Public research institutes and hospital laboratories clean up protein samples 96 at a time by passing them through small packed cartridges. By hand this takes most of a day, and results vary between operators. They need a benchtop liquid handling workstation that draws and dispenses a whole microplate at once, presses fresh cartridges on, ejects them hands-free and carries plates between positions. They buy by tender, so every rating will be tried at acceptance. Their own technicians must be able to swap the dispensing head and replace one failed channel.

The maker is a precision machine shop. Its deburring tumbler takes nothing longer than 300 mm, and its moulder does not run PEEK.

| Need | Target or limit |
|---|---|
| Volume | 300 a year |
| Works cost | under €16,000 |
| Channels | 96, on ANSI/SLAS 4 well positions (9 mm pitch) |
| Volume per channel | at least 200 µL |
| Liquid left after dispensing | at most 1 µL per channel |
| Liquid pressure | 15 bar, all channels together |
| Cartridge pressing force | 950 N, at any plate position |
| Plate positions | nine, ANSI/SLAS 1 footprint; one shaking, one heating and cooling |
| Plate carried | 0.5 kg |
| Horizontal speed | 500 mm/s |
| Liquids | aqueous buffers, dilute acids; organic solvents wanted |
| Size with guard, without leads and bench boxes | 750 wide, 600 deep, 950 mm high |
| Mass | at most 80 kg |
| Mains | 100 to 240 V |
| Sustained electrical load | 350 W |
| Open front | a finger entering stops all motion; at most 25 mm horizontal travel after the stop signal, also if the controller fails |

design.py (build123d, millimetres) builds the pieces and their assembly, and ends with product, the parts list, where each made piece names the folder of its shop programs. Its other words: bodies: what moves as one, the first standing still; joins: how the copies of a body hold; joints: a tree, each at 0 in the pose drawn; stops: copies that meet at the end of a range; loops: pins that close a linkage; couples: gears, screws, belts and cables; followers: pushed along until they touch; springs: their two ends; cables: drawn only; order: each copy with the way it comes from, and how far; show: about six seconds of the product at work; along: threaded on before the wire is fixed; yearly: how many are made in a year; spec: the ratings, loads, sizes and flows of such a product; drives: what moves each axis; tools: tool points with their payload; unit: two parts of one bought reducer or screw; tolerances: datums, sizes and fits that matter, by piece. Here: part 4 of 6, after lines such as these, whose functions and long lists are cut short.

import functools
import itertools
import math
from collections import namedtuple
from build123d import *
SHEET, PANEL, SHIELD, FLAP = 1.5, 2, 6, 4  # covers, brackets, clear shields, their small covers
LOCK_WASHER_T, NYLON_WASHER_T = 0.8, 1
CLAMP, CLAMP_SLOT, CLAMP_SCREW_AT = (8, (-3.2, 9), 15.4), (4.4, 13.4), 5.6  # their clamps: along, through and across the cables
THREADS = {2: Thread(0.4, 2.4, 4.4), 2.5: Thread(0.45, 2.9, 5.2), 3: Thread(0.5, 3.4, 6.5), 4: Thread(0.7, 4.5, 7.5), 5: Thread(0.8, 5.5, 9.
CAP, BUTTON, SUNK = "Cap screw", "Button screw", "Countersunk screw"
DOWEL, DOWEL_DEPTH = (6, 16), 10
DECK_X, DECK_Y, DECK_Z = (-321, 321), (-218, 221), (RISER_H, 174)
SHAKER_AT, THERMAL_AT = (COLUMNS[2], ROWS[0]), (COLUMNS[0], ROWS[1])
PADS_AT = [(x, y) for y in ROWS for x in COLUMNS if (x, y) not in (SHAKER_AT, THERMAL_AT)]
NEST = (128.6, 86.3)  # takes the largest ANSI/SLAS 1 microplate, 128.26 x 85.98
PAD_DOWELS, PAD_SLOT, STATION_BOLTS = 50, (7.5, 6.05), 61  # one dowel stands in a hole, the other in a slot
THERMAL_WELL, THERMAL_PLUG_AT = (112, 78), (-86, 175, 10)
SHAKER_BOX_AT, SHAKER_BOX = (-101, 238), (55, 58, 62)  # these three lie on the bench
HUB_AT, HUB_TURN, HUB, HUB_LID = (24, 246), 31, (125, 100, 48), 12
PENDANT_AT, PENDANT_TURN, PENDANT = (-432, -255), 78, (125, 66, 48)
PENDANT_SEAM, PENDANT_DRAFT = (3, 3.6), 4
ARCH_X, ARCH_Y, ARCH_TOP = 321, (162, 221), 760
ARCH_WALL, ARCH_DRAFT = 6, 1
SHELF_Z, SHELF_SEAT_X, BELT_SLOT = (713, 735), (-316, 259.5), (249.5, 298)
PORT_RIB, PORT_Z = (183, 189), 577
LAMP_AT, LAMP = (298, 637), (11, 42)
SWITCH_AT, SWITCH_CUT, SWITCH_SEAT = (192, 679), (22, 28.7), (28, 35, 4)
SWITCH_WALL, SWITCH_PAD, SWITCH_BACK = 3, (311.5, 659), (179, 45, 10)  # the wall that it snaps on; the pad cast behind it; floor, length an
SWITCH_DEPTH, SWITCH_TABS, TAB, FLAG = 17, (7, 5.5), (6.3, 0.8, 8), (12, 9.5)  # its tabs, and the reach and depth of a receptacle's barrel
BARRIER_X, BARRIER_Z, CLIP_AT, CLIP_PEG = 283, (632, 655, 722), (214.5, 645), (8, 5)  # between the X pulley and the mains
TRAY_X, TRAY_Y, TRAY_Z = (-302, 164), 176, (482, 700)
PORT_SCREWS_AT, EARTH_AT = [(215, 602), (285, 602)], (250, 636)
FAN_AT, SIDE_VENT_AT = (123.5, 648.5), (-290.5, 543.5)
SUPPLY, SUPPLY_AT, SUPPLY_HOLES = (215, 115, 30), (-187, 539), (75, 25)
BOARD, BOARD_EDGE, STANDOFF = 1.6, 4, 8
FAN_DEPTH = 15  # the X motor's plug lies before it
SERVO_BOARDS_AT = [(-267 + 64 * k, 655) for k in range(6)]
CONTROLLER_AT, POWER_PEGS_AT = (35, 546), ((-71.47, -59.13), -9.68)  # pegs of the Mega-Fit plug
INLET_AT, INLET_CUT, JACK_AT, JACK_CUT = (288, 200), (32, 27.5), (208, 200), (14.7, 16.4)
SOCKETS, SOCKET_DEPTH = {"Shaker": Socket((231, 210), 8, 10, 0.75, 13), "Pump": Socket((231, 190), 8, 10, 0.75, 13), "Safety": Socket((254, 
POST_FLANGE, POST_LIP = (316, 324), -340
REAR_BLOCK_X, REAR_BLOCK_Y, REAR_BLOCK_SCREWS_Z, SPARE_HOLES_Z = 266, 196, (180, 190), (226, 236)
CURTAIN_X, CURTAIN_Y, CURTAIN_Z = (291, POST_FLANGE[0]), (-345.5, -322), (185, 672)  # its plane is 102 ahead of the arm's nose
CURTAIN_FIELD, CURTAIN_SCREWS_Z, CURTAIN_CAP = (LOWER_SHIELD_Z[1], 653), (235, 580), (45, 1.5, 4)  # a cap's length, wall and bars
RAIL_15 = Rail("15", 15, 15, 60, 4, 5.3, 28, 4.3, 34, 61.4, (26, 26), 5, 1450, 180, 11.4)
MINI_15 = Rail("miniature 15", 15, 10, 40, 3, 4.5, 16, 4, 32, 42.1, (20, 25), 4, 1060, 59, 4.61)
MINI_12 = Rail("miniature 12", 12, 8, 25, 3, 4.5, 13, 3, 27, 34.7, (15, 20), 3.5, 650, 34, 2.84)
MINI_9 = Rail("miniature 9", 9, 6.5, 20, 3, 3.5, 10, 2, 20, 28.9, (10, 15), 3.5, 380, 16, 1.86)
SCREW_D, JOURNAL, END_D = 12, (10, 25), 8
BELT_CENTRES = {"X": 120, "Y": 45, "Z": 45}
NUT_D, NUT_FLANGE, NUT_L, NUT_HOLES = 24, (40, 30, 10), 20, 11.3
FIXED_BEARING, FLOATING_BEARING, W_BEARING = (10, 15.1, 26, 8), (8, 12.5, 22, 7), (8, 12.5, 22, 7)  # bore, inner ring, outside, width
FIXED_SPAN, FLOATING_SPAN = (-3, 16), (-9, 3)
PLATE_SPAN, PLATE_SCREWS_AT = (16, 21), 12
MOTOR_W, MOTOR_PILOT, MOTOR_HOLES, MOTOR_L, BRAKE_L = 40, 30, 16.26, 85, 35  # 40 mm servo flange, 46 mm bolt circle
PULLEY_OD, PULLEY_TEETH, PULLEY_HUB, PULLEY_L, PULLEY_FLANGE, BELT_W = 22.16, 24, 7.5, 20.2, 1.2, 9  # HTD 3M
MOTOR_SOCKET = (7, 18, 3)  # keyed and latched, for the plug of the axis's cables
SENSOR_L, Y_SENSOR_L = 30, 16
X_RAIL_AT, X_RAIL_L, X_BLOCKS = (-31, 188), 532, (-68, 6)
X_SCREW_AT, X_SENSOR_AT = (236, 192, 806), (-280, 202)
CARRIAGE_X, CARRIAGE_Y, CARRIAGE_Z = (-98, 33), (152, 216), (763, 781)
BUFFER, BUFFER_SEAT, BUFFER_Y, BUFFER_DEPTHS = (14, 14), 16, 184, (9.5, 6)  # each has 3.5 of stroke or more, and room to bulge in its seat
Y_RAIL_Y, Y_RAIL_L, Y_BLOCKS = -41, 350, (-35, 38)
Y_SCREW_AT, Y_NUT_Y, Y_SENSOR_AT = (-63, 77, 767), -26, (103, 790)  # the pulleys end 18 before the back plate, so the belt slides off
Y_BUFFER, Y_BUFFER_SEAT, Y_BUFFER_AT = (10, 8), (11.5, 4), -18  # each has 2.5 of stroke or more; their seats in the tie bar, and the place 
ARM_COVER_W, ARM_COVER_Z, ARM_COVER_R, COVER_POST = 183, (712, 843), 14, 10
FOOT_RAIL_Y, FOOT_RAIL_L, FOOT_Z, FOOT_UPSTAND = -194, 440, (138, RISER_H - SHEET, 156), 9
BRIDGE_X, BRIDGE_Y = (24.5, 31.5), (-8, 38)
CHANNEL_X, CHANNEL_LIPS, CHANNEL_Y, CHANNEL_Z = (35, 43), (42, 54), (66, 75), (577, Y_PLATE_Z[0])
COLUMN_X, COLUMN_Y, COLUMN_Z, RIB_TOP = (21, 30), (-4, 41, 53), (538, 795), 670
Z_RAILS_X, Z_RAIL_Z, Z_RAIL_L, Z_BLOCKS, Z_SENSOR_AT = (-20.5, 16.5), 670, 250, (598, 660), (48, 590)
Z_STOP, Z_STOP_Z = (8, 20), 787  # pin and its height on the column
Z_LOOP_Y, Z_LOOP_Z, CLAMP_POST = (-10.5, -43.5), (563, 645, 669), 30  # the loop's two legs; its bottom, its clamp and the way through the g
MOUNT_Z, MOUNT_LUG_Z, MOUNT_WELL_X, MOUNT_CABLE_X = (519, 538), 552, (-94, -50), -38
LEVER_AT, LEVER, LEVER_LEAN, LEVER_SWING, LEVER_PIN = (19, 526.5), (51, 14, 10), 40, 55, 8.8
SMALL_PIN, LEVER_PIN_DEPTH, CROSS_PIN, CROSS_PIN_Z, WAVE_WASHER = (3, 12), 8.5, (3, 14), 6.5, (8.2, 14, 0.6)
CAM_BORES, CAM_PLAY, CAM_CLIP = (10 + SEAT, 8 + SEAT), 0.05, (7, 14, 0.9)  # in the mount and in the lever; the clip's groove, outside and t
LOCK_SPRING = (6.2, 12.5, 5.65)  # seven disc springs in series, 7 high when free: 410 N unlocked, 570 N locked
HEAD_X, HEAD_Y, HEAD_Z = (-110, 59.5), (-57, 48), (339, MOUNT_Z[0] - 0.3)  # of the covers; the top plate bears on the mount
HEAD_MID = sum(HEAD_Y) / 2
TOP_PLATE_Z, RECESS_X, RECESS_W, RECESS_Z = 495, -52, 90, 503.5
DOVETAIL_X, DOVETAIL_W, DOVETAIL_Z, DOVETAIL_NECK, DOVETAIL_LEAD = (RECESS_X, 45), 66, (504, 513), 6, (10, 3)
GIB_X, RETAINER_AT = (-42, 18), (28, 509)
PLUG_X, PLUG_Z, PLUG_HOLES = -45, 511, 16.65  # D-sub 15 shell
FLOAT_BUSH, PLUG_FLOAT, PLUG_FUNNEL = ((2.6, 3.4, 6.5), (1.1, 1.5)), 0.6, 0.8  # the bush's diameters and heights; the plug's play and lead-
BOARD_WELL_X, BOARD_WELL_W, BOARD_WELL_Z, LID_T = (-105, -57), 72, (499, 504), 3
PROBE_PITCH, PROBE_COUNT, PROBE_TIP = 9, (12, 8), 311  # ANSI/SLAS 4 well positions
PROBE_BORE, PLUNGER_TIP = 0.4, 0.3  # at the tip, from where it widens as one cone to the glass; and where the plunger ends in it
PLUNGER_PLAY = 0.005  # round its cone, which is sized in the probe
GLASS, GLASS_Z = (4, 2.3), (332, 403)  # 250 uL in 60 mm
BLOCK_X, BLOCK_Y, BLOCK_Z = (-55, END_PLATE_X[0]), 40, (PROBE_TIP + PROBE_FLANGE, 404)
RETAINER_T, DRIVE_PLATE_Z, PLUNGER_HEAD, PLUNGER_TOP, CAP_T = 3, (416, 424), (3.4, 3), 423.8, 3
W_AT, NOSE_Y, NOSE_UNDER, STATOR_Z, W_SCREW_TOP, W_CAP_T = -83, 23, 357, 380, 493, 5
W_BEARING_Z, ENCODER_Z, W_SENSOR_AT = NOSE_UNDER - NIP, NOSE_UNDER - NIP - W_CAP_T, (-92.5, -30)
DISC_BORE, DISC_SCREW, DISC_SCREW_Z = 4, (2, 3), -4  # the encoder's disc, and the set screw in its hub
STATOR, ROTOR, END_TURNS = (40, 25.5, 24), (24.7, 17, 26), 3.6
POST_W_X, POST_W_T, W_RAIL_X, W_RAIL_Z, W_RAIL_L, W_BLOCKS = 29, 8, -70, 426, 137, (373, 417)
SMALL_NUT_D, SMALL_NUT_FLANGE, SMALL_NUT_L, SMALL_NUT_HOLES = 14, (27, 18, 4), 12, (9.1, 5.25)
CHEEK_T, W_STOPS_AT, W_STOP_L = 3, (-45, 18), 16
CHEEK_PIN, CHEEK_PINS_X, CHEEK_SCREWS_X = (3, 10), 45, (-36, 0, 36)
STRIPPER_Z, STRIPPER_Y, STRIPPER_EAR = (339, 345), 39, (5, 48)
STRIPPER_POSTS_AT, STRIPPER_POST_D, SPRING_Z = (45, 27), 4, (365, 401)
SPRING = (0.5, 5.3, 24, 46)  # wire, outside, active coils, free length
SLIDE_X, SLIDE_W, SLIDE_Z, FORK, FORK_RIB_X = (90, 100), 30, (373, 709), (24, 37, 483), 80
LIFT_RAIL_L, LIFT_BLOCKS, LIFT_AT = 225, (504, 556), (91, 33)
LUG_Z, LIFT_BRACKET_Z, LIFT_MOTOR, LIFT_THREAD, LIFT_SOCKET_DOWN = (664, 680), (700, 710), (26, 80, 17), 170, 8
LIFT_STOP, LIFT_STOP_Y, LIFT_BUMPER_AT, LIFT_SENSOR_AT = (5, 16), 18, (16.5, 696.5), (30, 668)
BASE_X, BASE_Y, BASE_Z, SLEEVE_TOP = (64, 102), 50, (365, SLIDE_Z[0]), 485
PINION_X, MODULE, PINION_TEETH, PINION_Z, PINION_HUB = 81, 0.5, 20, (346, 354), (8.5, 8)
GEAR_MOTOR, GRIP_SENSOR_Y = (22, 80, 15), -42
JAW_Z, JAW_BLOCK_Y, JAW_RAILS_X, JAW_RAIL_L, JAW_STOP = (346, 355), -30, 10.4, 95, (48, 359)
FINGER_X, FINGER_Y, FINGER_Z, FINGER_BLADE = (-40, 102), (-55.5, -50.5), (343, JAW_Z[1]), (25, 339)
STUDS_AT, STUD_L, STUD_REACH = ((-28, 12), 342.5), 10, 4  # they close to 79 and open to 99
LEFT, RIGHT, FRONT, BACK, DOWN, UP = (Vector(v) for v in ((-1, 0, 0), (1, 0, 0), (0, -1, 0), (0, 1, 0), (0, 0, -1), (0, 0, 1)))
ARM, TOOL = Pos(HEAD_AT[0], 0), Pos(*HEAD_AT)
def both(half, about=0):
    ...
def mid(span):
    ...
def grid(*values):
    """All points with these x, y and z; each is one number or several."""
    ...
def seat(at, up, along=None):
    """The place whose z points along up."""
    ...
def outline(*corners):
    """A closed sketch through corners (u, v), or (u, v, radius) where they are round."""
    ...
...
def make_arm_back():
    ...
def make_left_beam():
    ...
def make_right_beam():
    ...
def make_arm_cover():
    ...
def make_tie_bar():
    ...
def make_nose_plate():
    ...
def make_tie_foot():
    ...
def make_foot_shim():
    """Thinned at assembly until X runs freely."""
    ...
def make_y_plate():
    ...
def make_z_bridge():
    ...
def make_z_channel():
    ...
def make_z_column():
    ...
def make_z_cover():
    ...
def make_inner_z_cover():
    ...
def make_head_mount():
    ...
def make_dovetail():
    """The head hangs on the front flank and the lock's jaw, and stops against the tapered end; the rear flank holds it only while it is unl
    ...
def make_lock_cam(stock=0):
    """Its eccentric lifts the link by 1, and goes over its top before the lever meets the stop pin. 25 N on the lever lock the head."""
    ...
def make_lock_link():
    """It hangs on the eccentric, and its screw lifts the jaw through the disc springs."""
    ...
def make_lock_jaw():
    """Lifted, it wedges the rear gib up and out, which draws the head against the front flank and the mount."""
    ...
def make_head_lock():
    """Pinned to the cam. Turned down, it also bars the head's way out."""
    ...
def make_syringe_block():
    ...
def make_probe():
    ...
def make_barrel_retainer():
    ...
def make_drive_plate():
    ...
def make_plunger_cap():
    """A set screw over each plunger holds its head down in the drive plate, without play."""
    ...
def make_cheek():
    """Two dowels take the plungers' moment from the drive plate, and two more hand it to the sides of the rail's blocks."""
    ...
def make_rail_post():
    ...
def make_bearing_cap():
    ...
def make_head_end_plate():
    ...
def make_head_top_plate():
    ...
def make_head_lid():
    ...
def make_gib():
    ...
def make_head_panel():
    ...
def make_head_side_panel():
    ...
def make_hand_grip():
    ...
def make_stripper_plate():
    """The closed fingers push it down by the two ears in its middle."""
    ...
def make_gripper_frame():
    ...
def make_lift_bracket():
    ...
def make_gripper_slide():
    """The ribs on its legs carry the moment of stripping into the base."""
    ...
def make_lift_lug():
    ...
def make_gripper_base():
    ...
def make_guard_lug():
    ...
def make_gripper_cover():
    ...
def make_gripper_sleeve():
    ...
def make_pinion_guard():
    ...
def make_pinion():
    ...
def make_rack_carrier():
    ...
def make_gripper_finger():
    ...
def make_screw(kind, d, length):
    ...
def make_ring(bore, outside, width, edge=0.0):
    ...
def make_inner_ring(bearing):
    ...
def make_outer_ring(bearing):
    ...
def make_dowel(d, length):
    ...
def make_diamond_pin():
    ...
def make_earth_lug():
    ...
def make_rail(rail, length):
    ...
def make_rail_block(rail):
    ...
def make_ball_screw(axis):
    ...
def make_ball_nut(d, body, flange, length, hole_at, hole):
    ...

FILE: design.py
def make_lock_nut(bearing, flats, height):
    with BuildPart() as nut:
        prism("z", (1, height), hexagon(flats))
        prism("z", (0, 1), disc((0, 0), bearing[1] - 0.6))
        cut("z", (0, height), disc((0, 0), bearing[0]))
    return nut.part


def make_cam_clip():
    groove, outside, thick = CAM_CLIP
    with BuildPart() as clip:
        prism("z", (0, thick), disc((0, 0), outside) - disc((0, 0), groove) - outline(*mirrored((2.9, 0), (2.9, -2.2), (6, -outside))))
    return clip.part


def make_circlip():
    with BuildPart() as clip:
        prism("z", (0, 0.8), disc((0, 0.3), 10.4) - disc((0, 0), END_D - 0.4) - oblong((0, -5), (2, 6)))
    return clip.part


def motor_socket(place):
    width, length, height = MOTOR_SOCKET
    with BuildPart(mode=Mode.PRIVATE) as socket:
        prism("z", (-1, height), oblong((0, 0), (width, length), 1), oblong((width / 2, 0), (2, 4)))
        cut("z", (height - 1, height), oblong((0, 0), (width - 2, length - 2)))
    with Locations(place):
        add(socket.part)


@functools.cache
def make_servo_motor(length):
    with BuildPart() as motor:
        prism("z", (-10, 0), oblong((0, 0), (MOTOR_W, MOTOR_W), 3))
        prism("z", (22 - length, -10), oblong((0, 0), (MOTOR_W, MOTOR_W), 9))
        prism("z", (-length, 22 - length), oblong((0, 0), (MOTOR_W - 1, MOTOR_W - 1), 12))  # encoder
        motor_socket(seat((0, 0, -length), DOWN))
        prism("z", (0, 2.5), disc((0, 0), MOTOR_PILOT))
        cut("z", (-20, 2.5), disc((0, 0), END_D + 0.1))
        cut("z", (-10, 0), *(disc((p.X, p.Y), 4) for p in MOTOR_SCREW.heads))
    return motor.part


def make_motor_shaft():
    with BuildPart() as shaft:
        turned((0, -19.9), (END_D / 2, -19.9), (END_D / 2, 24.5), (END_D / 2 - 0.5, 25), (0, 25))
    return shaft.part


def make_pulley(flange):
    """The screw's has flanges. The motor's has none, so the belt slides off it."""
    with BuildPart() as pulley:
        teeth = (PULLEY_HUB + flange, PULLEY_L - flange)
        prism("z", teeth, disc((0, 0), PULLEY_OD))
        cut("z", teeth, *(Rot(Z=360 * k / PULLEY_TEETH) * oblong((PULLEY_OD / 2, 0), (2.56, 1.9), 0.88) for k in range(PULLEY_TEETH)))
        prism("z", (0, PULLEY_HUB), disc((0, 0), 16))
        for span in ((PULLEY_HUB, teeth[0]), (teeth[1], PULLEY_L)) if flange else ():
            prism("z", span, disc((0, 0), 26))
        cut("z", (0, PULLEY_L), disc((0, 0), END_D))
        for way in (RIGHT, BACK):
            holes([(0, 0, PULLEY_HUB / 2)], way, (4, 9))
    return pulley.part


def make_pulley_screws():
    with BuildPart() as screws:
        with Locations(*(seat(way * 7 + UP * PULLEY_HUB / 2, way) for way in (RIGHT, BACK))):
            add(make_set_screw(4, 3))
    return screws.part


def make_set_screw(d, length, point=0.12):
    with BuildPart() as screw:
        turned((0, -length), (d * max(0.5 - point, 0.05), -length), (d / 2, d * point - length), (d / 2, 0), (0, 0))
        cut("z", (-0.4 * d, 0), hexagon(d / 2))
    return screw.part


def make_belt(centres):
    with BuildPart() as belt:
        with BuildSketch(Plane.XY.offset(mid((PULLEY_HUB, PULLEY_L)) - BELT_W / 2)):
            with Locations((centres / 2, 0)):
                SlotCenterToCenter(centres, PULLEY_OD + 2.4)
                SlotCenterToCenter(centres, PULLEY_OD, mode=Mode.SUBTRACT)
        extrude(amount=BELT_W)
    return belt.part


def make_home_switch(length):
    with BuildPart() as switch:
        turned((0, -length), (4, -length), (4, -2), (3.4, -2), (3.4, 0), (0, 0))
    return switch.part


def make_bumper():
    with BuildPart() as bumper:
        turned((0, -3), (3.35, -3), (4, 0), (0, 0))
    return bumper.part


def make_wire_clip():
    with BuildPart() as clip:
        snap_in(CLIP_PEG, (12, 11, 1), PANEL + 0.05, 7)
        prism("x", both(3), rect(both(5.5), (0, 10), 2) - rect(both(4.5), (1, 9), 1))
    return clip.part


def make_ribbon_clamp():
    length, through, across = CLAMP
    with BuildPart() as clamp:
        prism("x", both(length / 2), rect(through, both(across / 2)) - oblong((0, 0), CLAMP_SLOT))
        cut("x", both(length / 2), rect((CLAMP_SCREW_AT - 3, through[1]), (EDGE_SCREW.heads[0].Z, across)))
        clear(EDGE_SCREW)
        clear(END_SCREW)
    return clamp.part


def make_cable_plug():
    with BuildPart() as plug:
        turned((4.35, 0), (6, 0), (6, 8.5), (10, 8.5, 0.5), (10, 22.5, 0.5), (9.5, 22.5), (9.5, 42, 3), (6, 55), (0, 55), (0, 8.5), (4.35, 8.5))
    return plug.part


def make_spacer(length):
    with BuildPart() as post:
        prism("z", (0, length), hexagon(5.5))
        prism("z", (-6, 0), disc((0, 0), 3))
        cut("z", (max(length - 10, 4), length), disc((0, 0), 3))
    return post.part


def make_w_screw():
    """Ball screw and motor shaft in one piece."""
    (low, top), shoulder, r, hub = both(ROTOR[2] / 2, STATOR_Z + STATOR[2] / 2), W_BEARING_Z + 2 * W_BEARING[3], W_BEARING[0] / 2, ROTOR[1] / 2 - 0.015
    with BuildPart() as screw:
        turned((0, ENCODER_Z - 8), (DISC_BORE / 2, ENCODER_Z - 8), (DISC_BORE / 2, ENCODER_Z), (r, ENCODER_Z), (r, shoulder), (r + 1.8, shoulder), (r + 1.8, low), (hub, low), (hub, top), (10, top), (10, top + 2), (4, top + 2), (4, W_SCREW_TOP), (0, W_SCREW_TOP))
    return screw.part


def make_stator():
    outside, bore, stack = STATOR
    with BuildPart() as stator:
        half = ((bore / 2, 0), (bore / 2 + 0.5, 0), (bore / 2 + 0.5, -END_TURNS, 1.5), (outside / 2 - 2, -END_TURNS, 1.5), (outside / 2 - 2, 0), (outside / 2, 0))
        turned(*half, *((r, stack - z, *radius) for r, z, *radius in reversed(half)))
    return stator.part


def make_encoder():
    with BuildPart() as encoder:
        prism("z", (-ENCODER_SCREWS.grip, 0), oblong((0, 0), (9, 35), 4))
        prism("z", (-10, 0), disc((0, 0), 22))
        cut("z", (-8.6, 0), disc((0, 0), 16.6))
        cut("z", (-ENCODER_SCREWS.grip, 0), *(disc((0, p.Y), THREADS[2.5].clear) for p in ENCODER_SCREWS.heads))
    return encoder.part


def make_encoder_disc():
    with BuildPart() as wheel:
        turned((DISC_BORE / 2, -7.5), (8, -7.5), (8, -6.7), (4, -6.7), (4, -1), (DISC_BORE / 2, -1))
        holes([(0, 0, DISC_SCREW_Z)], LEFT, (DISC_SCREW[0], 5))
    return wheel.part


def make_plunger():
    """Its PTFE tip seals in the glass and fills the probe's cone, which leaves under 0.5 uL."""
    (head, high), top, tip, seal, r, rod = PLUNGER_HEAD, PLUNGER_TOP, PROBE_TIP + PLUNGER_TIP, GLASS_Z[0] + 0.3, GLASS[1] / 2 + 0.01, 1
    throat = PROBE_BORE + (GLASS[1] - PROBE_BORE) * PLUNGER_TIP / (GLASS_Z[0] - PROBE_TIP)
    with BuildPart() as plunger:
        turned((0, tip), (throat / 2 - PLUNGER_PLAY, tip), (GLASS[1] / 2 - PLUNGER_PLAY, GLASS_Z[0]), (r, seal), (r, seal + 2.5), (rod, seal + 2.5), (rod, top - high), (head / 2, top - high), (head / 2, top), (0, top))
    return plunger.part


def make_box_pin():
    with BuildPart() as pin:
        turned((0, -12), (1.25, -12, 1), (1.25, 0), (2, 0), (2, 14), (0, 14))
    return pin.part


def make_retainer_pin():
    reach = HEAD_Y[1] - HEAD_MID - DOVETAIL_W / 2
    with BuildPart() as plunger:
        turned((0, -reach - 5), (1.55, -reach - 5), (2.05, -reach + 0.5), (4, -reach + 0.5), (4, 0), (2.5, 0), (2.5, 5), (6.5, 5, 1), (6.5, 10, 1.5), (0, 10))
        prism("z", (0, 3), hexagon(10))
    return plunger.part


def make_shoulder_screw(d, length, thread_length, head, high):
    r, end = (d - 1) / 2, -length - thread_length
    with BuildPart() as screw:
        turned((0, end), (r - 0.4, end), (r, end + 0.4), (r, -length), (d / 2, -length), (d / 2, 0), (head / 2, 0), (head / 2, high), (0, high))
        cut("z", (high - 2, high), hexagon(d / 2))
    return screw.part


def connector_flange(hole):
    prism("z", (0, 1), oblong((0, 0), (39.2, 12.5), 1.5))
    prism("z", (-4.5, 0), oblong((0, 0), (23, 9), 2))
    cut("z", (0, 1), *(disc((x, 0), hole) for x in both(PLUG_HOLES)))


def make_head_plug():
    """It floats on two bushes: its funnel finds the socket while the head slides on loose, and it follows the head when that is locked."""
    with BuildPart() as plug:
        connector_flange(FLOAT_BUSH[0][1] + 2 * PLUG_FLOAT)
        prism("z", (1, 4.2), oblong((0, 0), (25.6, 8.8), 2.5))
        prism("z", (4.2, 5.9), oblong((0, 0), (27, 10.2), 3.2))
        cut("z", (1, 5.9), oblong((0, 0), (24.7, 7.9), 2.1))
        chamfer(plug.faces().sort_by(Axis.Z)[-1].inner_wires()[0].edges(), PLUG_FUNNEL)
    return plug.part


def make_float_bush():
    (bore, sleeve, flange), (neck, top) = FLOAT_BUSH
    with BuildPart() as bush:
        turned((bore / 2, 0), (sleeve / 2, 0), (sleeve / 2, neck), (flange / 2, neck), (flange / 2, top), (bore / 2, top))
    return bush.part


def make_head_socket():
    with BuildPart() as socket:
        connector_flange(3.2)
        prism("z", (1, 5.9), oblong((0, 0), (24.6, 7.8), 2.1))
        chamfer(socket.faces().sort_by(Axis.Z)[-1].edges(), 0.4)
    return socket.part


def make_lift_motor():
    d, length, ears = LIFT_MOTOR
    with BuildPart() as motor:
        turned((4.05, -2), (6, -2), (6, 0), (d / 2, 0), (d / 2, length - 14), (d / 2 - 1, length - 14), (d / 2 - 1, length), (0, length), (0, 20), (4.05, 20))
        motor_socket(seat((0, 1 - d / 2, length - LIFT_SOCKET_DOWN), FRONT, UP))
        prism("z", (0, LIFT_MOTOR_SCREWS.grip), *(oblong((0, y), (14, 12), 3) for y in both(ears - 2.5)))
        holes(grid(0, both(ears), 0), UP, (THREADS[3].clear, LIFT_MOTOR_SCREWS.grip))
    return motor.part


def make_lift_screw():
    with BuildPart() as screw:
        prism("z", (-LIFT_THREAD, 19.9), disc((0, 0), 8))
    return screw.part


def make_gear_motor():
    d, length, ears = GEAR_MOTOR
    with BuildPart() as motor:
        turned((2.05, -2), (6, -2), (6, 0), (d / 2, 0), (d / 2, length - 14), (d / 2 - 1, length - 14), (d / 2 - 1, length), (0, length), (0, 10), (2.05, 10))
        motor_socket(Pos(0, 0, length))
        prism("z", (0, GEAR_MOTOR_SCREWS.grip), *(oblong((0, y), (12, 12), 3) for y in both(ears - 2)))
        holes(grid(0, both(ears), 0), UP, (THREADS[3].clear, GEAR_MOTOR_SCREWS.grip))
    return motor.part


def make_gear_motor_shaft():
    with BuildPart() as shaft:
        end = PINION_Z[0] + 1 - BASE_Z[1]
        prism("z", (end, 9.9), disc((0, 0), 4))
        cut("z", (end, -8), rect((-3, -1.5), both(3)))
    return shaft.part


def make_power_supply():
    with BuildPart() as supply:
        prism("z", (0, SUPPLY[2]), oblong((0, 0), SUPPLY[:2]))
        cut("z", (12, SUPPLY[2]), rect((SUPPLY[0] / 2 - 18, SUPPLY[0]), both(SUPPLY[1] / 2 - 2)))
        prism("z", (12, 24), rect((SUPPLY[0] / 2 - 16, SUPPLY[0] / 2 - 3), both(43)))  # terminals
        cut("z", (SUPPLY[2] - 1, SUPPLY[2]), *(oblong((-80 + 12 * k, 0), (5, 80), 2) for k in range(13)))
        holes(grid(both(SUPPLY_HOLES[0]), both(SUPPLY_HOLES[1]), 0), UP, (4, 4))
    return supply.part


def make_fan():
    with BuildPart() as fan:
        prism("z", (0, FAN_DEPTH), oblong((0, 0), (80, 80), 4) - disc((0, 0), 76), disc((0, 0), 30))
        prism("z", (0, 3), oblong((0, 0), (78, 3)), oblong((0, 0), (3, 78)))
        with BuildPart(mode=Mode.PRIVATE) as blade:
            prism("x", (13, 36), outline((-8, 4), (-6, 4), (8, FAN_DEPTH - 1.5), (6, FAN_DEPTH - 1.5)))
        with PolarLocations(0, 7):
            add(blade.part)
        cut("z", (0, FAN_DEPTH), *(disc((p.X - FAN_AT[0], p.Z - FAN_AT[1]), 4) for p in FAN_SCREWS.heads))
    return fan.part


def snap_in(cut_out, rim, wall, depth):
    """A body that is pushed into a panel from z > 0, with two barbs behind it."""
    w, h = cut_out[0] / 2 - 0.1, cut_out[1] / 2 - 0.1
    prism("z", (-depth, 0), rect(both(w), both(h), 1.5))
    prism("z", (0, rim[2]), oblong((0, 0), rim[:2], 1.5))
    prism("y", both(3), *(outline((side * w, -wall), (side * (w + 0.6), -wall), (side * w, -wall - 4)) for side in both(1)))


def make_mains_switch():
    with BuildPart() as switch:
        snap_in(SWITCH_CUT[::-1], (31, 25, 2.2), SWITCH_WALL + 0.05, SWITCH_DEPTH)
        prism("y", both(9), outline((-12, 2), (12, 2), (12, 6, 1), (0, 3.5, 20), (-12, 3)))
        prism("z", (-SWITCH_DEPTH - TAB[2], -SWITCH_DEPTH), *(oblong(at, TAB[:2]) for at in grid(*(both(half) for half in SWITCH_TABS))))
    return switch.part


def make_receptacle():
    reach, depth = FLAG
    with BuildPart() as flag:
        prism("z", (-depth - 2.5, 0), oblong((0, 0), (9.5, 5), 1))
        prism("x", (0, reach), disc((0, -depth), 4.6))
        cut("z", (-TAB[2] - 0.5, 0), oblong((0, 0), TAB[:2]))
    return flag.part


def make_mains_inlet():
    with BuildPart() as inlet:
        snap_in(INLET_CUT, (36, 31, 3), PANEL + 0.05, 24)
        cut("z", (-14, 3), oblong((5, 0), (16.5, 24.5), 3))
        prism("z", (-14, -1), *(oblong(at, (4, 2)) for at in ((3, -7), (7, 0), (3, 7))))
        prism("z", (-32, -24), *(oblong(at, (6.3, 0.8)) for at in ((3, -7), (7, 0), (3, 7))))
    return inlet.part


def make_jack():
    with BuildPart() as jack:
        snap_in(JACK_CUT, (18, 20, 2), PANEL + 0.05, 28)
        cut("z", (-13, 2), oblong((0, 1), (11.8, 7)), oblong((0, -3.5), (4, 4)))
    return jack.part


def make_panel_socket(socket):
    with BuildPart() as shell:
        prism("z", (-SOCKET_DEPTH, 0), disc((0, 0), socket.thread))
        prism("z", (0, 3), hexagon(socket.flats))
        prism("z", (3, 10), disc((0, 0), socket.size + 2.5) - disc((0, 0), socket.size), disc((0, 0), 0.65 * socket.size))
    return shell.part


def make_panel_nut(socket):
    with BuildPart() as nut:
        prism("z", (0, 3), hexagon(socket.flats) - disc((0, 0), socket.thread))
    return nut.part


def make_status_light():
    with BuildPart() as light:
        prism("z", (-ARCH_WALL - 5, 0), oblong((0, 0), (LAMP[0] - 0.1, LAMP[1] - 0.1), 5.35))
        prism("z", (0, 0.8), oblong((0, 0), (LAMP[0] + 1.5, LAMP[1] + 1.5), 6))
    return light.part


def curtain_section(at, inset=0):
    return oblong(at, [span[1] - span[0] - 2 * inset for span in (CURTAIN_X, CURTAIN_Y)], 2 - inset)


def make_light_curtain(side):
    at, (length, wall, _) = (side * mid(CURTAIN_X), mid(CURTAIN_Y)), CURTAIN_CAP
    with BuildPart() as curtain:
        prism("z", CURTAIN_Z, curtain_section(at, wall))
        prism("z", (CURTAIN_Z[0] + length, CURTAIN_Z[1] - length), curtain_section(at))
        cut("x", both(wall + 0.5, side * CURTAIN_X[0]), rect(both(6, at[1]), CURTAIN_FIELD, 2))  # the window
        screws = CURTAIN_SCREWS[side > 0]
        holes(screws.heads, screws.way, (4, screws.length + 2), start=screws.grip)
    return curtain.part


def make_curtain_cap():
    length, wall, bar = CURTAIN_CAP
    with BuildPart() as cap:
        prism("z", (0, length), curtain_section((0, 0)) - curtain_section((0, 0), wall))
        for axis, across in (("x", CURTAIN_Y), ("y", CURTAIN_X)):
            cut(axis, both(length), rect(both((across[1] - across[0]) / 2 - bar), (bar, length - bar), 2))
    return cap.part


def station_threads():
    holes(grid(both(STATION_BOLTS), 0, 0), UP, (4, 9))


def make_shaker():
    with BuildPart() as shaker:
        prism("z", (0, 21), oblong((0, 0), (143, 103), 3))
        prism("z", (21, 23), oblong((0, 0), (120, 80), 3))
        prism("z", (23, 32), oblong((0, 0), (141, 101), 3))
        cut("z", (23, 32), *(Rot(Z=turn) * outline(*mirrored((46, 51), (39, 43, 4))) for turn in (0, 180)))
        holes(grid(0, both(46.5), 21), DOWN, (7, 2.5))
        with Locations(*grid(0, both(46.5), 18.5)):
            add(make_screw(BUTTON, 3, 5))
        cut("x", (66, 72), *(oblong((y, 7), (8, 9), 1) for y in (14, 23)))  # its two ports
        station_threads()
    return shaker.part


@functools.cache
def make_shaker_corner(hand):
    with BuildPart() as corner:
        prism("z", (32, 42), outline(*((u, hand * v, r) for u, v, r in ((47, 50.5, 1), (47, NEST[1] / 2, 1), (NEST[0] / 2, NEST[1] / 2, 0), (NEST[0] / 2, 27, 1), (70.5, 27, 1), (70.5, 50.5, 3)))))
    return corner.part


def make_shaker_box():
    with BuildPart() as box:
        prism("z", (0, SHAKER_BOX[2]), oblong((0, 0), SHAKER_BOX[:2], 3))
        prism("x", (0, SHAKER_BOX[0] / 2 + 11), disc((0, SHAKER_BOX[2] / 2), 17))  # speed knob
        for at, d in (((12, 45), 7), ((-4, 30), 11)):  # sockets
            prism("y", (0, SHAKER_BOX[1] / 2 + 1.5), disc(at, d))
            holes([(at[0], SHAKER_BOX[1] / 2 + 1.5, at[1])], FRONT, (d - 3, 8))
    return box.part


def make_hub():
    length, width, height = HUB
    with BuildPart() as case:
        prism("z", (0, height), oblong((0, 0), (length, width), 1.5))
        prism("z", (height - HUB_LID, height + 0.8), oblong((0, 0), (length - 3, width + 1.6), 0.5))
        with Locations(*(seat((x, way.Y * (width / 2 + 0.8), height - HUB_LID / 2), way) for x in both(length / 2 - 22) for way in (FRONT, BACK))):
            add(make_screw(BUTTON, 3, 5))
    return case.part


def make_hub_terminal():
    with BuildPart() as terminal:
        face = HUB[0] / 2
        prism("x", (face, face + 4), oblong((HUB[1] / 2 - 14, HUB[2] / 2), (12, 34), 1))
        cut("x", (face + 1, face + 4), *(oblong((HUB[1] / 2 - 14, HUB[2] / 2 + 3.8 * (k - 2.5)), (4, 2.6)) for k in range(6)))
    return terminal.part


def make_pendant():
    base, groove = PENDANT_SEAM
    with BuildPart() as case:
        prism("z", (0, base), oblong((0, 0), PENDANT[:2], 16))
        prism("z", PENDANT_SEAM, oblong((0, 0), (PENDANT[0] - 1.2, PENDANT[1] - 1.2), 15.4))
        extrude(Pos(0, 0, groove) * oblong((0, 0), PENDANT[:2], 16), PENDANT[2] - groove, UP, taper=PENDANT_DRAFT)
        fillet(case.edges().group_by(Axis.Z)[-1], 2)
        prism("z", (PENDANT[2], PENDANT[2] + 3), disc((-PENDANT[0] / 5, 0), 22))  # reset button
    return case.part


def make_stop_button():
    with BuildPart() as button:
        turned((0, 0), (16, 0), (16, 7, 1), (11, 7), (11, 14), (18, 16, 1), (18, 23, 5), (0, 25))
    return button.part


def make_thermal_station():
    with BuildPart() as station:
        prism("z", (0, 28), oblong((0, 0), (133, 89), 3))
        prism("z", (28, 40), oblong((0, 0), (118, 76), 3))
        prism("z", (40, 52), oblong((0, 0), (134, 92), 6))
        cut("z", (48, 52), oblong((0, 0), NEST, 3))
        holes([(0, 0, 48)], DOWN, (9.5, 2.5))
        with Locations((0, 0, 45.5)):
            add(make_screw(BUTTON, 4, 8))
        prism("z", (-34, 0), oblong((0, 0), (THERMAL_WELL[0] - 2, THERMAL_WELL[1] - 2), 6.5))
        cut("z", (-34, -14), *(oblong((8 * k, 0), (4, THERMAL_WELL[1])) for k in range(-5, 6)))  # cooling fins
        station_threads()
    return station.part


PULLEYS = {axis: DRIVES[axis] * Pos(0, 0, JOURNAL[1]) for axis in DRIVES}
MOTOR_PULLEYS = {axis: MOTORS[axis] * Pos(0, 0, JOURNAL[1] - PLATE_SPAN[0]) for axis in DRIVES}
HOME = {"X": Location(), "Y": ARM, "Z": TOOL}  # where each drive stands
RIDE = {"X": ARM, "Y": TOOL, "Z": TOOL}  # and where its nut rides
TRAY_BACK = TRAY_Y + PANEL
FINGER_SHIFTS = [Location(), Pos(0, -FINGER_Y[0] - FINGER_Y[1])]
BUMPERS = [*(TOOL * Pos(x, mid(CHANNEL_Y), CHANNEL_Z[0]) for x in both(25)), TOOL * seat((mid(SLIDE_X), *LIFT_BUMPER_AT), DOWN)]
Y_BUFFERS = [ARM * DRIVES["Y"] * seat((0, Y_BUFFER_AT, FIXED_SPAN[0]), DOWN), *(ARM * seat(at, BACK) * Pos(0, 0, -Y_BUFFER_SEAT[1]) for at in Y_BUFFERS_AT)]
BUFFERS = [ARM * seat((x - way.X * depth, BUFFER_Y, mid(CARRIAGE_Z)), way) for x, way, depth in zip(CARRIAGE_X, (LEFT, RIGHT), BUFFER_DEPTHS)]
Y_SWITCH_X = BRIDGE_X[1] + 1  # each home switch is 1 from its mark
HOME_SWITCHES = {
    "X": Pos(*X_SENSOR_AT, SHELF_Z[1] + RAIL_15.gap - 1),
    "Z": TOOL * seat((-COLUMN_X[1] - 1, *Z_SENSOR_AT), RIGHT),
    "W": TOOL * Pos(*W_SENSOR_AT, DRIVE_PLATE_Z[0] - 1),
    "gripper lift": TOOL * seat((LIFT_AT[0] - SMALL_NUT_FLANGE[1] / 2 - 1, *LIFT_SENSOR_AT), RIGHT),
    "grip": TOOL * seat((PINION_X, GRIP_SENSOR_Y, BASE_Z[0] - MINI_9.gap + 1), DOWN),
}
CHEEK_PINS = [seat(at, screws.way) for screws in CHEEK_SCREWS for at in on_y(CHEEK_DOWELS_AT + CHEEK_STOPS_AT, screws.heads[0].Y)]
CURTAIN_CAPS = [[Pos(side * mid(CURTAIN_X), mid(CURTAIN_Y), z) for z in (CURTAIN_Z[0], CURTAIN_Z[1] - CURTAIN_CAP[0])] for side in both(1)]
PIN_PLACES = [[FRAMES.get(pins.body, TOOL) * place for place in pin_seats(pins)] for pins in PINS.values()]
SOCKET_SEATS = {name: seat((*socket.at, PORT_Z - PANEL), DOWN) for name, socket in SOCKETS.items()}
BITING_WASHERS = on_y([EARTH_AT], TRAY_Y) + [head + FRONT * LOCK_WASHER_T for head in REAR_SCREWS.heads + HOOD_SCREWS.heads]  # through the coats, for the covers' earth
STRIPPER_COLUMN_L = SPRING_Z[1] - STRIPPER_Z[1]

if __name__ == "__main__":
    riser, rear_riser, web, pad, flap, dowel = make_riser_post(), make_rear_riser_post(), make_riser_web(), make_plate_pad(), make_notch_cover(), make_dowel(*DOWEL)
    side_shield, shield_block, servo_board, receptacle, light = make_side_shield(), make_shield_block(), make_servo_board(), make_receptacle(), make_status_light()
    fixed_block, floating_block, nut_bracket_piece, plate, pedestal = make_fixed_block(), make_floating_block(), make_nut_bracket(), make_motor_plate(), make_pedestal()
    inner, outer, lock_nut = make_inner_ring(FIXED_BEARING), make_outer_ring(FIXED_BEARING), make_lock_nut(FIXED_BEARING, 16, 8)
    far_inner, far_outer, circlip = make_inner_ring(FLOATING_BEARING), make_outer_ring(FLOATING_BEARING), make_circlip()
    w_inner, w_outer = make_inner_ring(W_BEARING), make_outer_ring(W_BEARING)
    nut = make_ball_nut(SCREW_D, NUT_D, NUT_FLANGE, NUT_L, (NUT_HOLES, NUT_HOLES), THREADS[4].clear)
    small_nut = make_ball_nut(8, SMALL_NUT_D, SMALL_NUT_FLANGE, SMALL_NUT_L, SMALL_NUT_HOLES, 3)
    shaft, pulley, motor_pulley, pulley_screws, belt = make_motor_shaft(), make_pulley(PULLEY_FLANGE), make_pulley(0), make_pulley_screws(), make_belt(BELT_CENTRES["Y"])
    switch, bumper, cover_post, standoff = make_home_switch(SENSOR_L), make_bumper(), make_spacer(COVER_POST), make_ring(3, 4.2, STANDOFF)
    probe, barrel, plunger, column = make_probe(), make_ring(GLASS[1], GLASS[0], GLASS_Z[1] - GLASS_Z[0]), make_plunger(), make_shoulder_screw(STRIPPER_POST_D, STRIPPER_COLUMN_L, 4, 6, 3)
    spring = make_ring(SPRING[1] - 2 * SPRING[0], SPRING[1], SPRING_Z[1] - SPRING_Z[0])
    post, cheek, gib, panel, retainer_pin, box_pin = make_rail_post(), make_cheek(), make_gib(), make_head_panel(), make_retainer_pin(), make_box_pin()
    carrier, finger, stud = make_rack_carrier(), make_gripper_finger(), make_set_screw(3, STUD_L, 0.45)

    biting_washer, nylon_washer, clamp = make_ring(4.3, 8, LOCK_WASHER_T), make_ring(5.3, 10, NYLON_WASHER_T), make_ribbon_clamp()
    diamond_pin, buffer, plunger_screw, socket_nut = make_diamond_pin(), make_dowel(*BUFFER), make_set_screw(3, 4), make_panel_nut(SOCKETS["Shaker"])
    small_pin, z_stop, w_stop = make_dowel(*SMALL_PIN), make_dowel(*Z_STOP), make_set_screw(3, W_STOP_L)
    y_buffer, cheek_pin, float_bush, curtain_cap = make_dowel(*Y_BUFFER), make_dowel(*CHEEK_PIN), make_float_bush(), make_curtain_cap()
    assembly = Compound(children=[
        Location() * make_deck(),  # Deck-1
        *[place * riser for place in RISERS],  # Riser post
        *[place * rear_riser for place in RISERS],  # Rear riser post
        *[place * web for place in RISERS],  # Riser web
        *[Pos(*at, DECK_Z[1]) * pad for at in PADS_AT],  # Plate pad
        *[Pos(x, y, z - DOWEL_DEPTH) * dowel for x, y, z in DOWELS_AT],  # Dowel
        *[place * dowel for place, _ in PIN_PLACES],  # Dowel
        Pos(LEG_PIN_AT[1]) * Pos(0, 0, -DOWEL_DEPTH) * diamond_pin,  # Diamond pin-1
        *[place * diamond_pin for _, place in PIN_PLACES],  # Diamond pin
        Pos(*SHAKER_AT, DECK_Z[1]) * make_shaker(),  # Orbital shaker-1
        *[Pos(*SHAKER_AT, DECK_Z[1]) * Rot(Z=turn) * make_shaker_corner(1) for turn in (0, 180)],  # Shaker corner
        *[Pos(*SHAKER_AT, DECK_Z[1]) * Rot(Z=turn) * make_shaker_corner(-1) for turn in (0, 180)],  # Shaker clamp
        Pos(*THERMAL_AT, DECK_Z[1]) * make_thermal_station(),  # Thermal station-1
        seat(THERMAL_PLUG_AT, FRONT) * make_cable_plug(),  # Thermal station plug-1
        Pos(*SHAKER_BOX_AT) * Rot(Z=48) * make_shaker_box(),  # Shaker control-1
        HUB_SEAT * make_hub(),  # Stop hub-1
        HUB_SEAT * make_hub_terminal(),  # Hub terminal-1
        PENDANT_SEAT * make_pendant(),  # Stop pendant-1
        PENDANT_SEAT * Pos(PENDANT[0] / 5, 0, PENDANT[2]) * make_stop_button(),  # Stop button-1
        Location() * make_arch(),  # Arch-1
        Location() * make_top_cover(),  # Top cover-1
        Location() * make_rear_cover(),  # Rear cover-1
        Location() * make_board_tray(),  # Board tray-1
        Location() * make_port_panel(),  # Port panel-1
        *[seat(at, BACK) * biting_washer for at in BITING_WASHERS],  # Earth lock washer
        seat(*on_y([EARTH_AT], TRAY_Y + LOCK_WASHER_T), BACK) * make_earth_lug(),  # Earth lug-1
        *[seat(at, BACK) * standoff for at in on_y(BOARD_POSTS_AT, TRAY_Y)],  # Board standoff
        *[seat(at, BACK) * servo_board for at in on_y(SERVO_BOARDS_AT, TRAY_Y + STANDOFF)],  # Servo board
        seat(*on_y([CONTROLLER_AT], TRAY_Y + STANDOFF), BACK) * make_controller_board(),  # Controller board-1
        seat(*on_y([SUPPLY_AT], TRAY_BACK), BACK) * make_power_supply(),  # Power supply-1
        seat(*on_y([FAN_AT], ARCH_Y[1]), FRONT) * make_fan(),  # Fan-1
        SWITCH * make_mains_switch(),  # Mains switch-1
        *[place * receptacle for place in RECEPTACLES],  # Switch receptacle
        seat((BARRIER_X + PANEL, *CLIP_AT), RIGHT, UP) * make_wire_clip(),  # Mains wire clip-1
        seat((*INLET_AT, PORT_Z - PANEL), DOWN) * make_mains_inlet(),  # Mains inlet-1
        seat((*JACK_AT, PORT_Z - PANEL), DOWN) * make_jack(),  # Network jack-1
        SOCKET_SEATS["Shaker"] * make_panel_socket(SOCKETS["Shaker"]),  # Shaker socket-1
        SOCKET_SEATS["Pump"] * make_panel_socket(SOCKETS["Pump"]),  # Pump socket-1
        SOCKET_SEATS["Safety"] * make_panel_socket(SOCKETS["Safety"]),  # Safety socket-1
        *[Pos(*SOCKETS[name].at, PORT_Z) * socket_nut for name in ("Shaker", "Pump")],  # Socket nut
        Pos(*SOCKETS["Safety"].at, PORT_Z) * make_panel_nut(SOCKETS["Safety"]),  # Safety socket nut-1
        *[seat((x, ARCH_Y[0], LAMP_AT[1]), FRONT) * light for x in both(LAMP_AT[0])],  # Status light
        Location() * make_left_guard_post(),  # Left guard post-1
        Location() * make_guard_post(),  # Guard post-1
        Location() * make_left_guard_bracket(),  # Left guard bracket-1
        Location() * make_guard_bracket(),  # Guard bracket-1
        Location() * make_light_curtain(-1),  # Light curtain sender-1
        Location() * make_light_curtain(1),  # Light curtain receiver-1
        *[place * curtain_cap for place in CURTAIN_CAPS[0]],  # Curtain sender cap
        *[place * curtain_cap for place in CURTAIN_CAPS[1]],  # Curtain receiver cap
        Location() * make_upper_shield(),  # Upper shield-1
        Location() * make_lower_shield(),  # Lower shield-1
        *[seat(head, BACK) * nylon_washer for screws in UPPER_SCREWS + LOWER_SCREWS for head in screws.heads],  # Shield washer
        Location() * make_sill(),  # Sill-1
        *[Pos(x, 0) * side_shield for x in (-2 * POST_FLANGE[1] - SHIELD, 0)],  # Side shield
        Location() * make_rear_shield(),  # Rear shield-1
        *[place * flap for place in SIDE_FLAPS + REAR_FLAPS],  # Notch cover
        *[Pos(x, 0) * shield_block for x in both(REAR_BLOCK_X)],  # Shield block
        X_RAIL * make_rail(RAIL_15, X_RAIL_L),  # X rail-1
        *[ARM * place * make_rail_block(RAIL_15) for place in X_BLOCK_SEATS],  # X rail block
        FOOT_SEAT * make_rail(MINI_15, FOOT_RAIL_L),  # Foot rail-1
        ARM * FOOT_SEAT * make_rail_block(MINI_15),  # Foot rail block-1
        *[ARM * place * make_rail(MINI_15, Y_RAIL_L) for place in Y_RAILS],  # Y rail
        *[TOOL * place * make_rail_block(MINI_15) for place in Y_BLOCK_SEATS],  # Y rail block
        *[TOOL * place * make_rail(MINI_12, Z_RAIL_L) for place in Z_RAILS],  # Z rail
        *[TOOL * place * make_rail_block(MINI_12) for place in Z_BLOCK_SEATS],  # Z rail block
        *[place * pedestal for place in PEDESTALS],  # Pedestal
        *[HOME[axis] * DRIVES[axis] * fixed_block for axis in "XY"],  # Fixed bearing block
        *[HOME[axis] * FAR_ENDS[axis] * floating_block for axis in "XY"],  # Floating bearing block
        *[HOME[axis] * DRIVES[axis] * Pos(0, 0, z) * inner for axis in DRIVES for z in (0, FIXED_BEARING[3])],  # Fixed bearing inner ring
        *[HOME[axis] * DRIVES[axis] * Pos(0, 0, z) * outer for axis in DRIVES for z in (0, FIXED_BEARING[3])],  # Fixed bearing outer ring
        *[HOME[axis] * FAR_ENDS[axis] * Pos(0, 0, -FLOATING_BEARING[3]) * far_inner for axis in "XY"],  # Floating bearing inner ring
        *[HOME[axis] * FAR_ENDS[axis] * Pos(0, 0, -FLOATING_BEARING[3]) * far_outer for axis in "XY"],  # Floating bearing outer ring
        *[HOME[axis] * FAR_ENDS[axis] * Pos(0, 0, -FLOATING_BEARING[3] - 0.85) * circlip for axis in "XY"],  # Circlip
        *[HOME[axis] * DRIVES[axis] * Pos(0, 0, FIXED_SPAN[1]) * lock_nut for axis in DRIVES],  # Lock nut
        HOME["X"] * DRIVES["X"] * make_ball_screw("X"),  # X ball screw-1
        HOME["Y"] * DRIVES["Y"] * make_ball_screw("Y"),  # Y ball screw-1
        HOME["Z"] * DRIVES["Z"] * make_ball_screw("Z"),  # Z ball screw-1
        RIDE["X"] * NUTS["X"] * nut,  # X ball nut-1
        RIDE["Y"] * NUTS["Y"] * nut,  # Y ball nut-1
        RIDE["Z"] * NUTS["Z"] * nut,  # Z ball nut-1
        *[RIDE[axis] * NUTS[axis] * nut_bracket_piece for axis in "XZ"],  # Nut bracket
        RIDE["Y"] * NUTS["Y"] * make_y_nut_bracket(),  # Y nut bracket-1
        PLATES["X"] * make_x_motor_plate(),  # X motor plate-1
        *[HOME[axis] * PLATES[axis] * plate for axis in "YZ"],  # Motor plate
        *[HOME[axis] * MOTORS[axis] * make_servo_motor(MOTOR_L) for axis in "XY"],  # Servo motor
        *[HOME[axis] * MOTORS[axis] * shaft for axis in "XY"],  # Servo motor shaft
        HOME["Z"] * MOTORS["Z"] * make_servo_motor(MOTOR_L + BRAKE_L),  # Z servo motor-1
        HOME["Z"] * MOTORS["Z"] * shaft,  # Z servo motor shaft-1
        *[HOME[axis] * PULLEYS[axis] * pulley for axis in DRIVES],  # Pulley
        *[HOME[axis] * PULLEYS[axis] * pulley_screws for axis in DRIVES],  # Pulley set screws
        *[HOME[axis] * MOTOR_PULLEYS[axis] * motor_pulley for axis in DRIVES],  # Motor pulley
        *[HOME[axis] * MOTOR_PULLEYS[axis] * pulley_screws for axis in DRIVES],  # Motor pulley set screws
        PLATES["X"] * Pos(0, 0, JOURNAL[1]) * make_belt(BELT_CENTRES["X"]),  # X belt-1
        *[HOME[axis] * PLATES[axis] * Pos(0, 0, JOURNAL[1]) * belt for axis in "YZ"],  # Belt
        *[place * switch for place in HOME_SWITCHES.values()],  # Home switch
        ARM * seat((Y_SWITCH_X, *Y_SENSOR_AT), LEFT) * make_home_switch(Y_SENSOR_L),  # Y home switch-1
        *[place * bumper for place in BUMPERS],  # Bumper
        *[place * buffer for place in BUFFERS],  # X buffer
        *[place * y_buffer for place in Y_BUFFERS],  # Y buffer
        *[FRAMES.get(body, TOOL) * place * clamp for body, place in CLAMPS.values()],  # Cable clamp
        TOOL * seat(CLAMP_POST_AT, LEFT) * make_spacer(CLAMP_POST),  # Clamp standoff-1
        Location() * make_x_belt_guard(),  # X belt guard-1
        ARM * make_y_belt_guard(),  # Y belt guard-1
        ARM * make_x_carriage(),  # X carriage-1
        ARM * make_arm_back(),  # Arm back plate-1
        ARM * make_left_beam(),  # Left beam-1
        ARM * make_right_beam(),  # Right beam-1
        *[ARM * seat(head + screws.way * (SHEET + COVER_POST), -screws.way) * cover_post for screws in ARM_SCREWS for head in screws.heads],  # Cover standoff
        ARM * make_arm_cover(),  # Arm cover-1
        ARM * make_tie_bar(),  # Tie bar-1
        ARM * make_nose_plate(),  # Nose plate-1
        ARM * make_tie_foot(),  # Tie bar foot-1
        ARM * make_foot_shim(),  # Foot shim-1
        TOOL * make_y_plate(),  # Y carriage-1
        TOOL * make_z_bridge(),  # Z bridge-1
        TOOL * make_z_channel(),  # Z channel-1
        TOOL * make_z_cover(),  # Z cover-1
        TOOL * make_z_column(),  # Z column-1
        *[TOOL * seat(at, way) * Pos(0, 0, depth) * z_stop for at, way, depth in zip(Z_STOPS_AT, (BACK, FRONT), (1, 0))],  # Z stop pin
        TOOL * make_inner_z_cover(),  # Inner Z cover-1
        TOOL * make_head_mount(),  # Head mount-1
        TOOL * make_dovetail(),  # Dovetail-1
        TOOL * seat((PLUG_X, HEAD_MID, PLUG_Z), LEFT) * make_head_plug(),  # Head plug-1
        *[TOOL * seat((PLUG_X, head.Y, PLUG_Z), LEFT) * float_bush for head in PLUG_SCREWS.heads],  # Plug bush
        TOOL * LEVER_SEAT * make_head_lock(),  # Head lock-1
        TOOL * LEVER_SEAT * make_lock_cam(),  # Lock cam-1
        TOOL * make_lock_link(),  # Lock link-1
        TOOL * make_lock_jaw(),  # Lock jaw-1
        TOOL * Pos(LOCK_SPRING_AT) * make_ring(*LOCK_SPRING),  # Lock spring-1
        TOOL * seat((MOUNT_WELL_X[0], *LEVER_AT), RIGHT) * make_cam_clip(),  # Cam clip-1
        TOOL * LEVER_SEAT * seat((0, -CROSS_PIN[1] / 2, CROSS_PIN_Z), BACK) * make_dowel(*CROSS_PIN),  # Lock cross pin-1
        TOOL * LEVER_SEAT * make_ring(*WAVE_WASHER),  # Wave washer-1
        TOOL * LEVER_STOP * Pos(0, 0, -LEVER_PIN_DEPTH) * small_pin,  # Lock stop pin-1
        TOOL * make_syringe_block(),  # Syringe block-1
        *[TOOL * Pos(*at, PROBE_TIP) * probe for at in PROBES],  # Probe
        *[TOOL * Pos(*at, GLASS_Z[0]) * barrel for at in PROBES],  # Glass barrel
        *[TOOL * Pos(*at) * plunger for at in PROBES],  # Plunger
        TOOL * make_barrel_retainer(),  # Barrel retainer-1
        TOOL * make_drive_plate(),  # Drive plate-1
        *[TOOL * Pos(*at, BLOCK_Z[1] + RETAINER_T + W_STOP_L) * w_stop for at in W_STOPS],  # W stop screw
        TOOL * make_plunger_cap(),  # Plunger cap-1
        *[TOOL * Pos(*at, PLUNGER_TOP + 4) * plunger_screw for at in PROBES],  # Plunger screw
        *[TOOL * Pos(0, y) * cheek for y in (-2 * CHEEK_Y - CHEEK_T, 0)],  # Cheek
        *[TOOL * place * cheek_pin for place in CHEEK_PINS],  # Cheek dowel
        *[TOOL * Pos(W_RAIL_X, 0) * Rot(Z=turn) * Pos(-W_RAIL_X, 0) * post for turn in (180, 0)],  # Rail post
        *[TOOL * place * make_rail(MINI_9, W_RAIL_L) for place in W_RAILS],  # W rail
        *[TOOL * place * make_rail_block(MINI_9) for seats in W_BLOCK_SEATS for place in seats],  # W rail block
        TOOL * Pos(W_AT, 0) * make_w_screw(),  # W ball screw-1
        TOOL * W_NUT * small_nut,  # W ball nut-1
        TOOL * Pos(W_AT, 0, STATOR_Z) * make_stator(),  # W stator-1
        TOOL * Pos(W_AT, 0, STATOR_Z + (STATOR[2] - ROTOR[2]) / 2) * make_ring(ROTOR[1], ROTOR[0], ROTOR[2]),  # W rotor-1
        *[TOOL * Pos(W_AT, 0, W_BEARING_Z + z) * w_inner for z in (0, W_BEARING[3])],  # W bearing inner ring
        *[TOOL * Pos(W_AT, 0, W_BEARING_Z + z) * w_outer for z in (0, W_BEARING[3])],  # W bearing outer ring
        TOOL * seat((W_AT, 0, W_BEARING_Z), DOWN) * make_lock_nut(W_BEARING, 13, 4.5),  # W lock nut-1
        TOOL * make_bearing_cap(),  # Bearing cap-1
        TOOL * Pos(W_AT, 0, ENCODER_Z) * make_encoder(),  # W encoder-1
        TOOL * Pos(W_AT, 0, ENCODER_Z) * make_encoder_disc(),  # W encoder disc-1
        TOOL * seat((W_AT - DISC_BORE / 2 - DISC_SCREW[1], 0, ENCODER_Z + DISC_SCREW_Z), LEFT) * make_set_screw(*DISC_SCREW),  # W encoder set screw-1
        TOOL * make_stripper_plate(),  # Stripper plate-1
        *[TOOL * Pos(*at, SPRING_Z[1]) * column for at in STRIPPER_POSTS],  # Stripper column
        *[TOOL * Pos(*at, SPRING_Z[0]) * spring for at in STRIPPER_POSTS],  # Stripper spring
        *[TOOL * Pos(*at, BLOCK_Z[0]) * box_pin for at in BOX_PINS],  # Tip box pin
        TOOL * make_head_end_plate(),  # Head end plate-1
        TOOL * make_head_top_plate(),  # Head top plate-1
        TOOL * Pos(*HEAD_BOARD_AT, BOARD_WELL_Z[1]) * make_head_board(),  # Head board-1
        TOOL * seat((RECESS_X, HEAD_MID, PLUG_Z), RIGHT) * make_head_socket(),  # Head socket-1
        TOOL * make_head_lid(),  # Head lid-1
        *[TOOL * place * gib for place in GIBS],  # Gib
        *[TOOL * Pos(0, y) * panel for y in (0, HEAD_Y[1] - HEAD_Y[0] - SHEET)],  # Head panel
        TOOL * make_head_side_panel(),  # Head side panel-1
        TOOL * make_hand_grip(),  # Hand grip-1
        *[TOOL * seat((RETAINER_AT[0], y, RETAINER_AT[1]), way) * retainer_pin for y, way in zip(HEAD_Y, (FRONT, BACK))],  # Retainer pin
        TOOL * make_gripper_frame(),  # Gripper frame-1
        TOOL * seat(LIFT_STOP_AT, RIGHT) * make_dowel(*LIFT_STOP),  # Lift stop pin-1
        TOOL * make_lift_bracket(),  # Lift motor bracket-1
        TOOL * Pos(*LIFT_AT, LIFT_BRACKET_Z[1]) * make_lift_motor(),  # Lift motor-1
        TOOL * Pos(*LIFT_AT, LIFT_BRACKET_Z[1]) * make_lift_screw(),  # Lift ball screw-1
        TOOL * LIFT_NUT * small_nut,  # Lift ball nut-1
        TOOL * make_gripper_cover(),  # Gripper cover-1
        TOOL * LIFT_RAIL * make_rail(MINI_12, LIFT_RAIL_L),  # Lift rail-1
        *[TOOL * place * make_rail_block(MINI_12) for place in LIFT_BLOCK_SEATS],  # Lift rail block
        TOOL * make_gripper_slide(),  # Gripper slide-1
        TOOL * make_lift_lug(),  # Lift lug-1
        TOOL * make_gripper_base(),  # Gripper base-1
        TOOL * make_gripper_sleeve(),  # Gripper sleeve-1
        TOOL * make_pinion_guard(),  # Pinion guard-1
        TOOL * make_guard_lug(),  # Guard lug-1
        TOOL * Pos(PINION_X, 0, BASE_Z[1]) * make_gear_motor(),  # Grip motor-1
        TOOL * Pos(PINION_X, 0, BASE_Z[1]) * make_gear_motor_shaft(),  # Grip motor shaft-1
        TOOL * Pos(PINION_X, 0) * make_pinion(),  # Pinion-1
        TOOL * seat((PINION_X - 4.5, 0, PINION_Z[1] + PINION_HUB[1] / 2), LEFT) * make_set_screw(3, 3),  # Pinion set screw-1
        *[TOOL * place * make_rail(MINI_9, JAW_RAIL_L) for place in JAW_RAILS],  # Finger rail
        *[TOOL * jaw * place * make_rail_block(MINI_9) for jaw in JAWS for place in JAW_BLOCKS],  # Finger rail block

        *[TOOL * jaw * carrier for jaw in JAWS],  # Rack carrier
        *[TOOL * jaw * seat(at, BACK) * small_pin for jaw in JAWS for at in FINGER_PINS_AT],  # Finger dowel
        *[TOOL * shift * finger for shift in FINGER_SHIFTS],  # Gripper finger
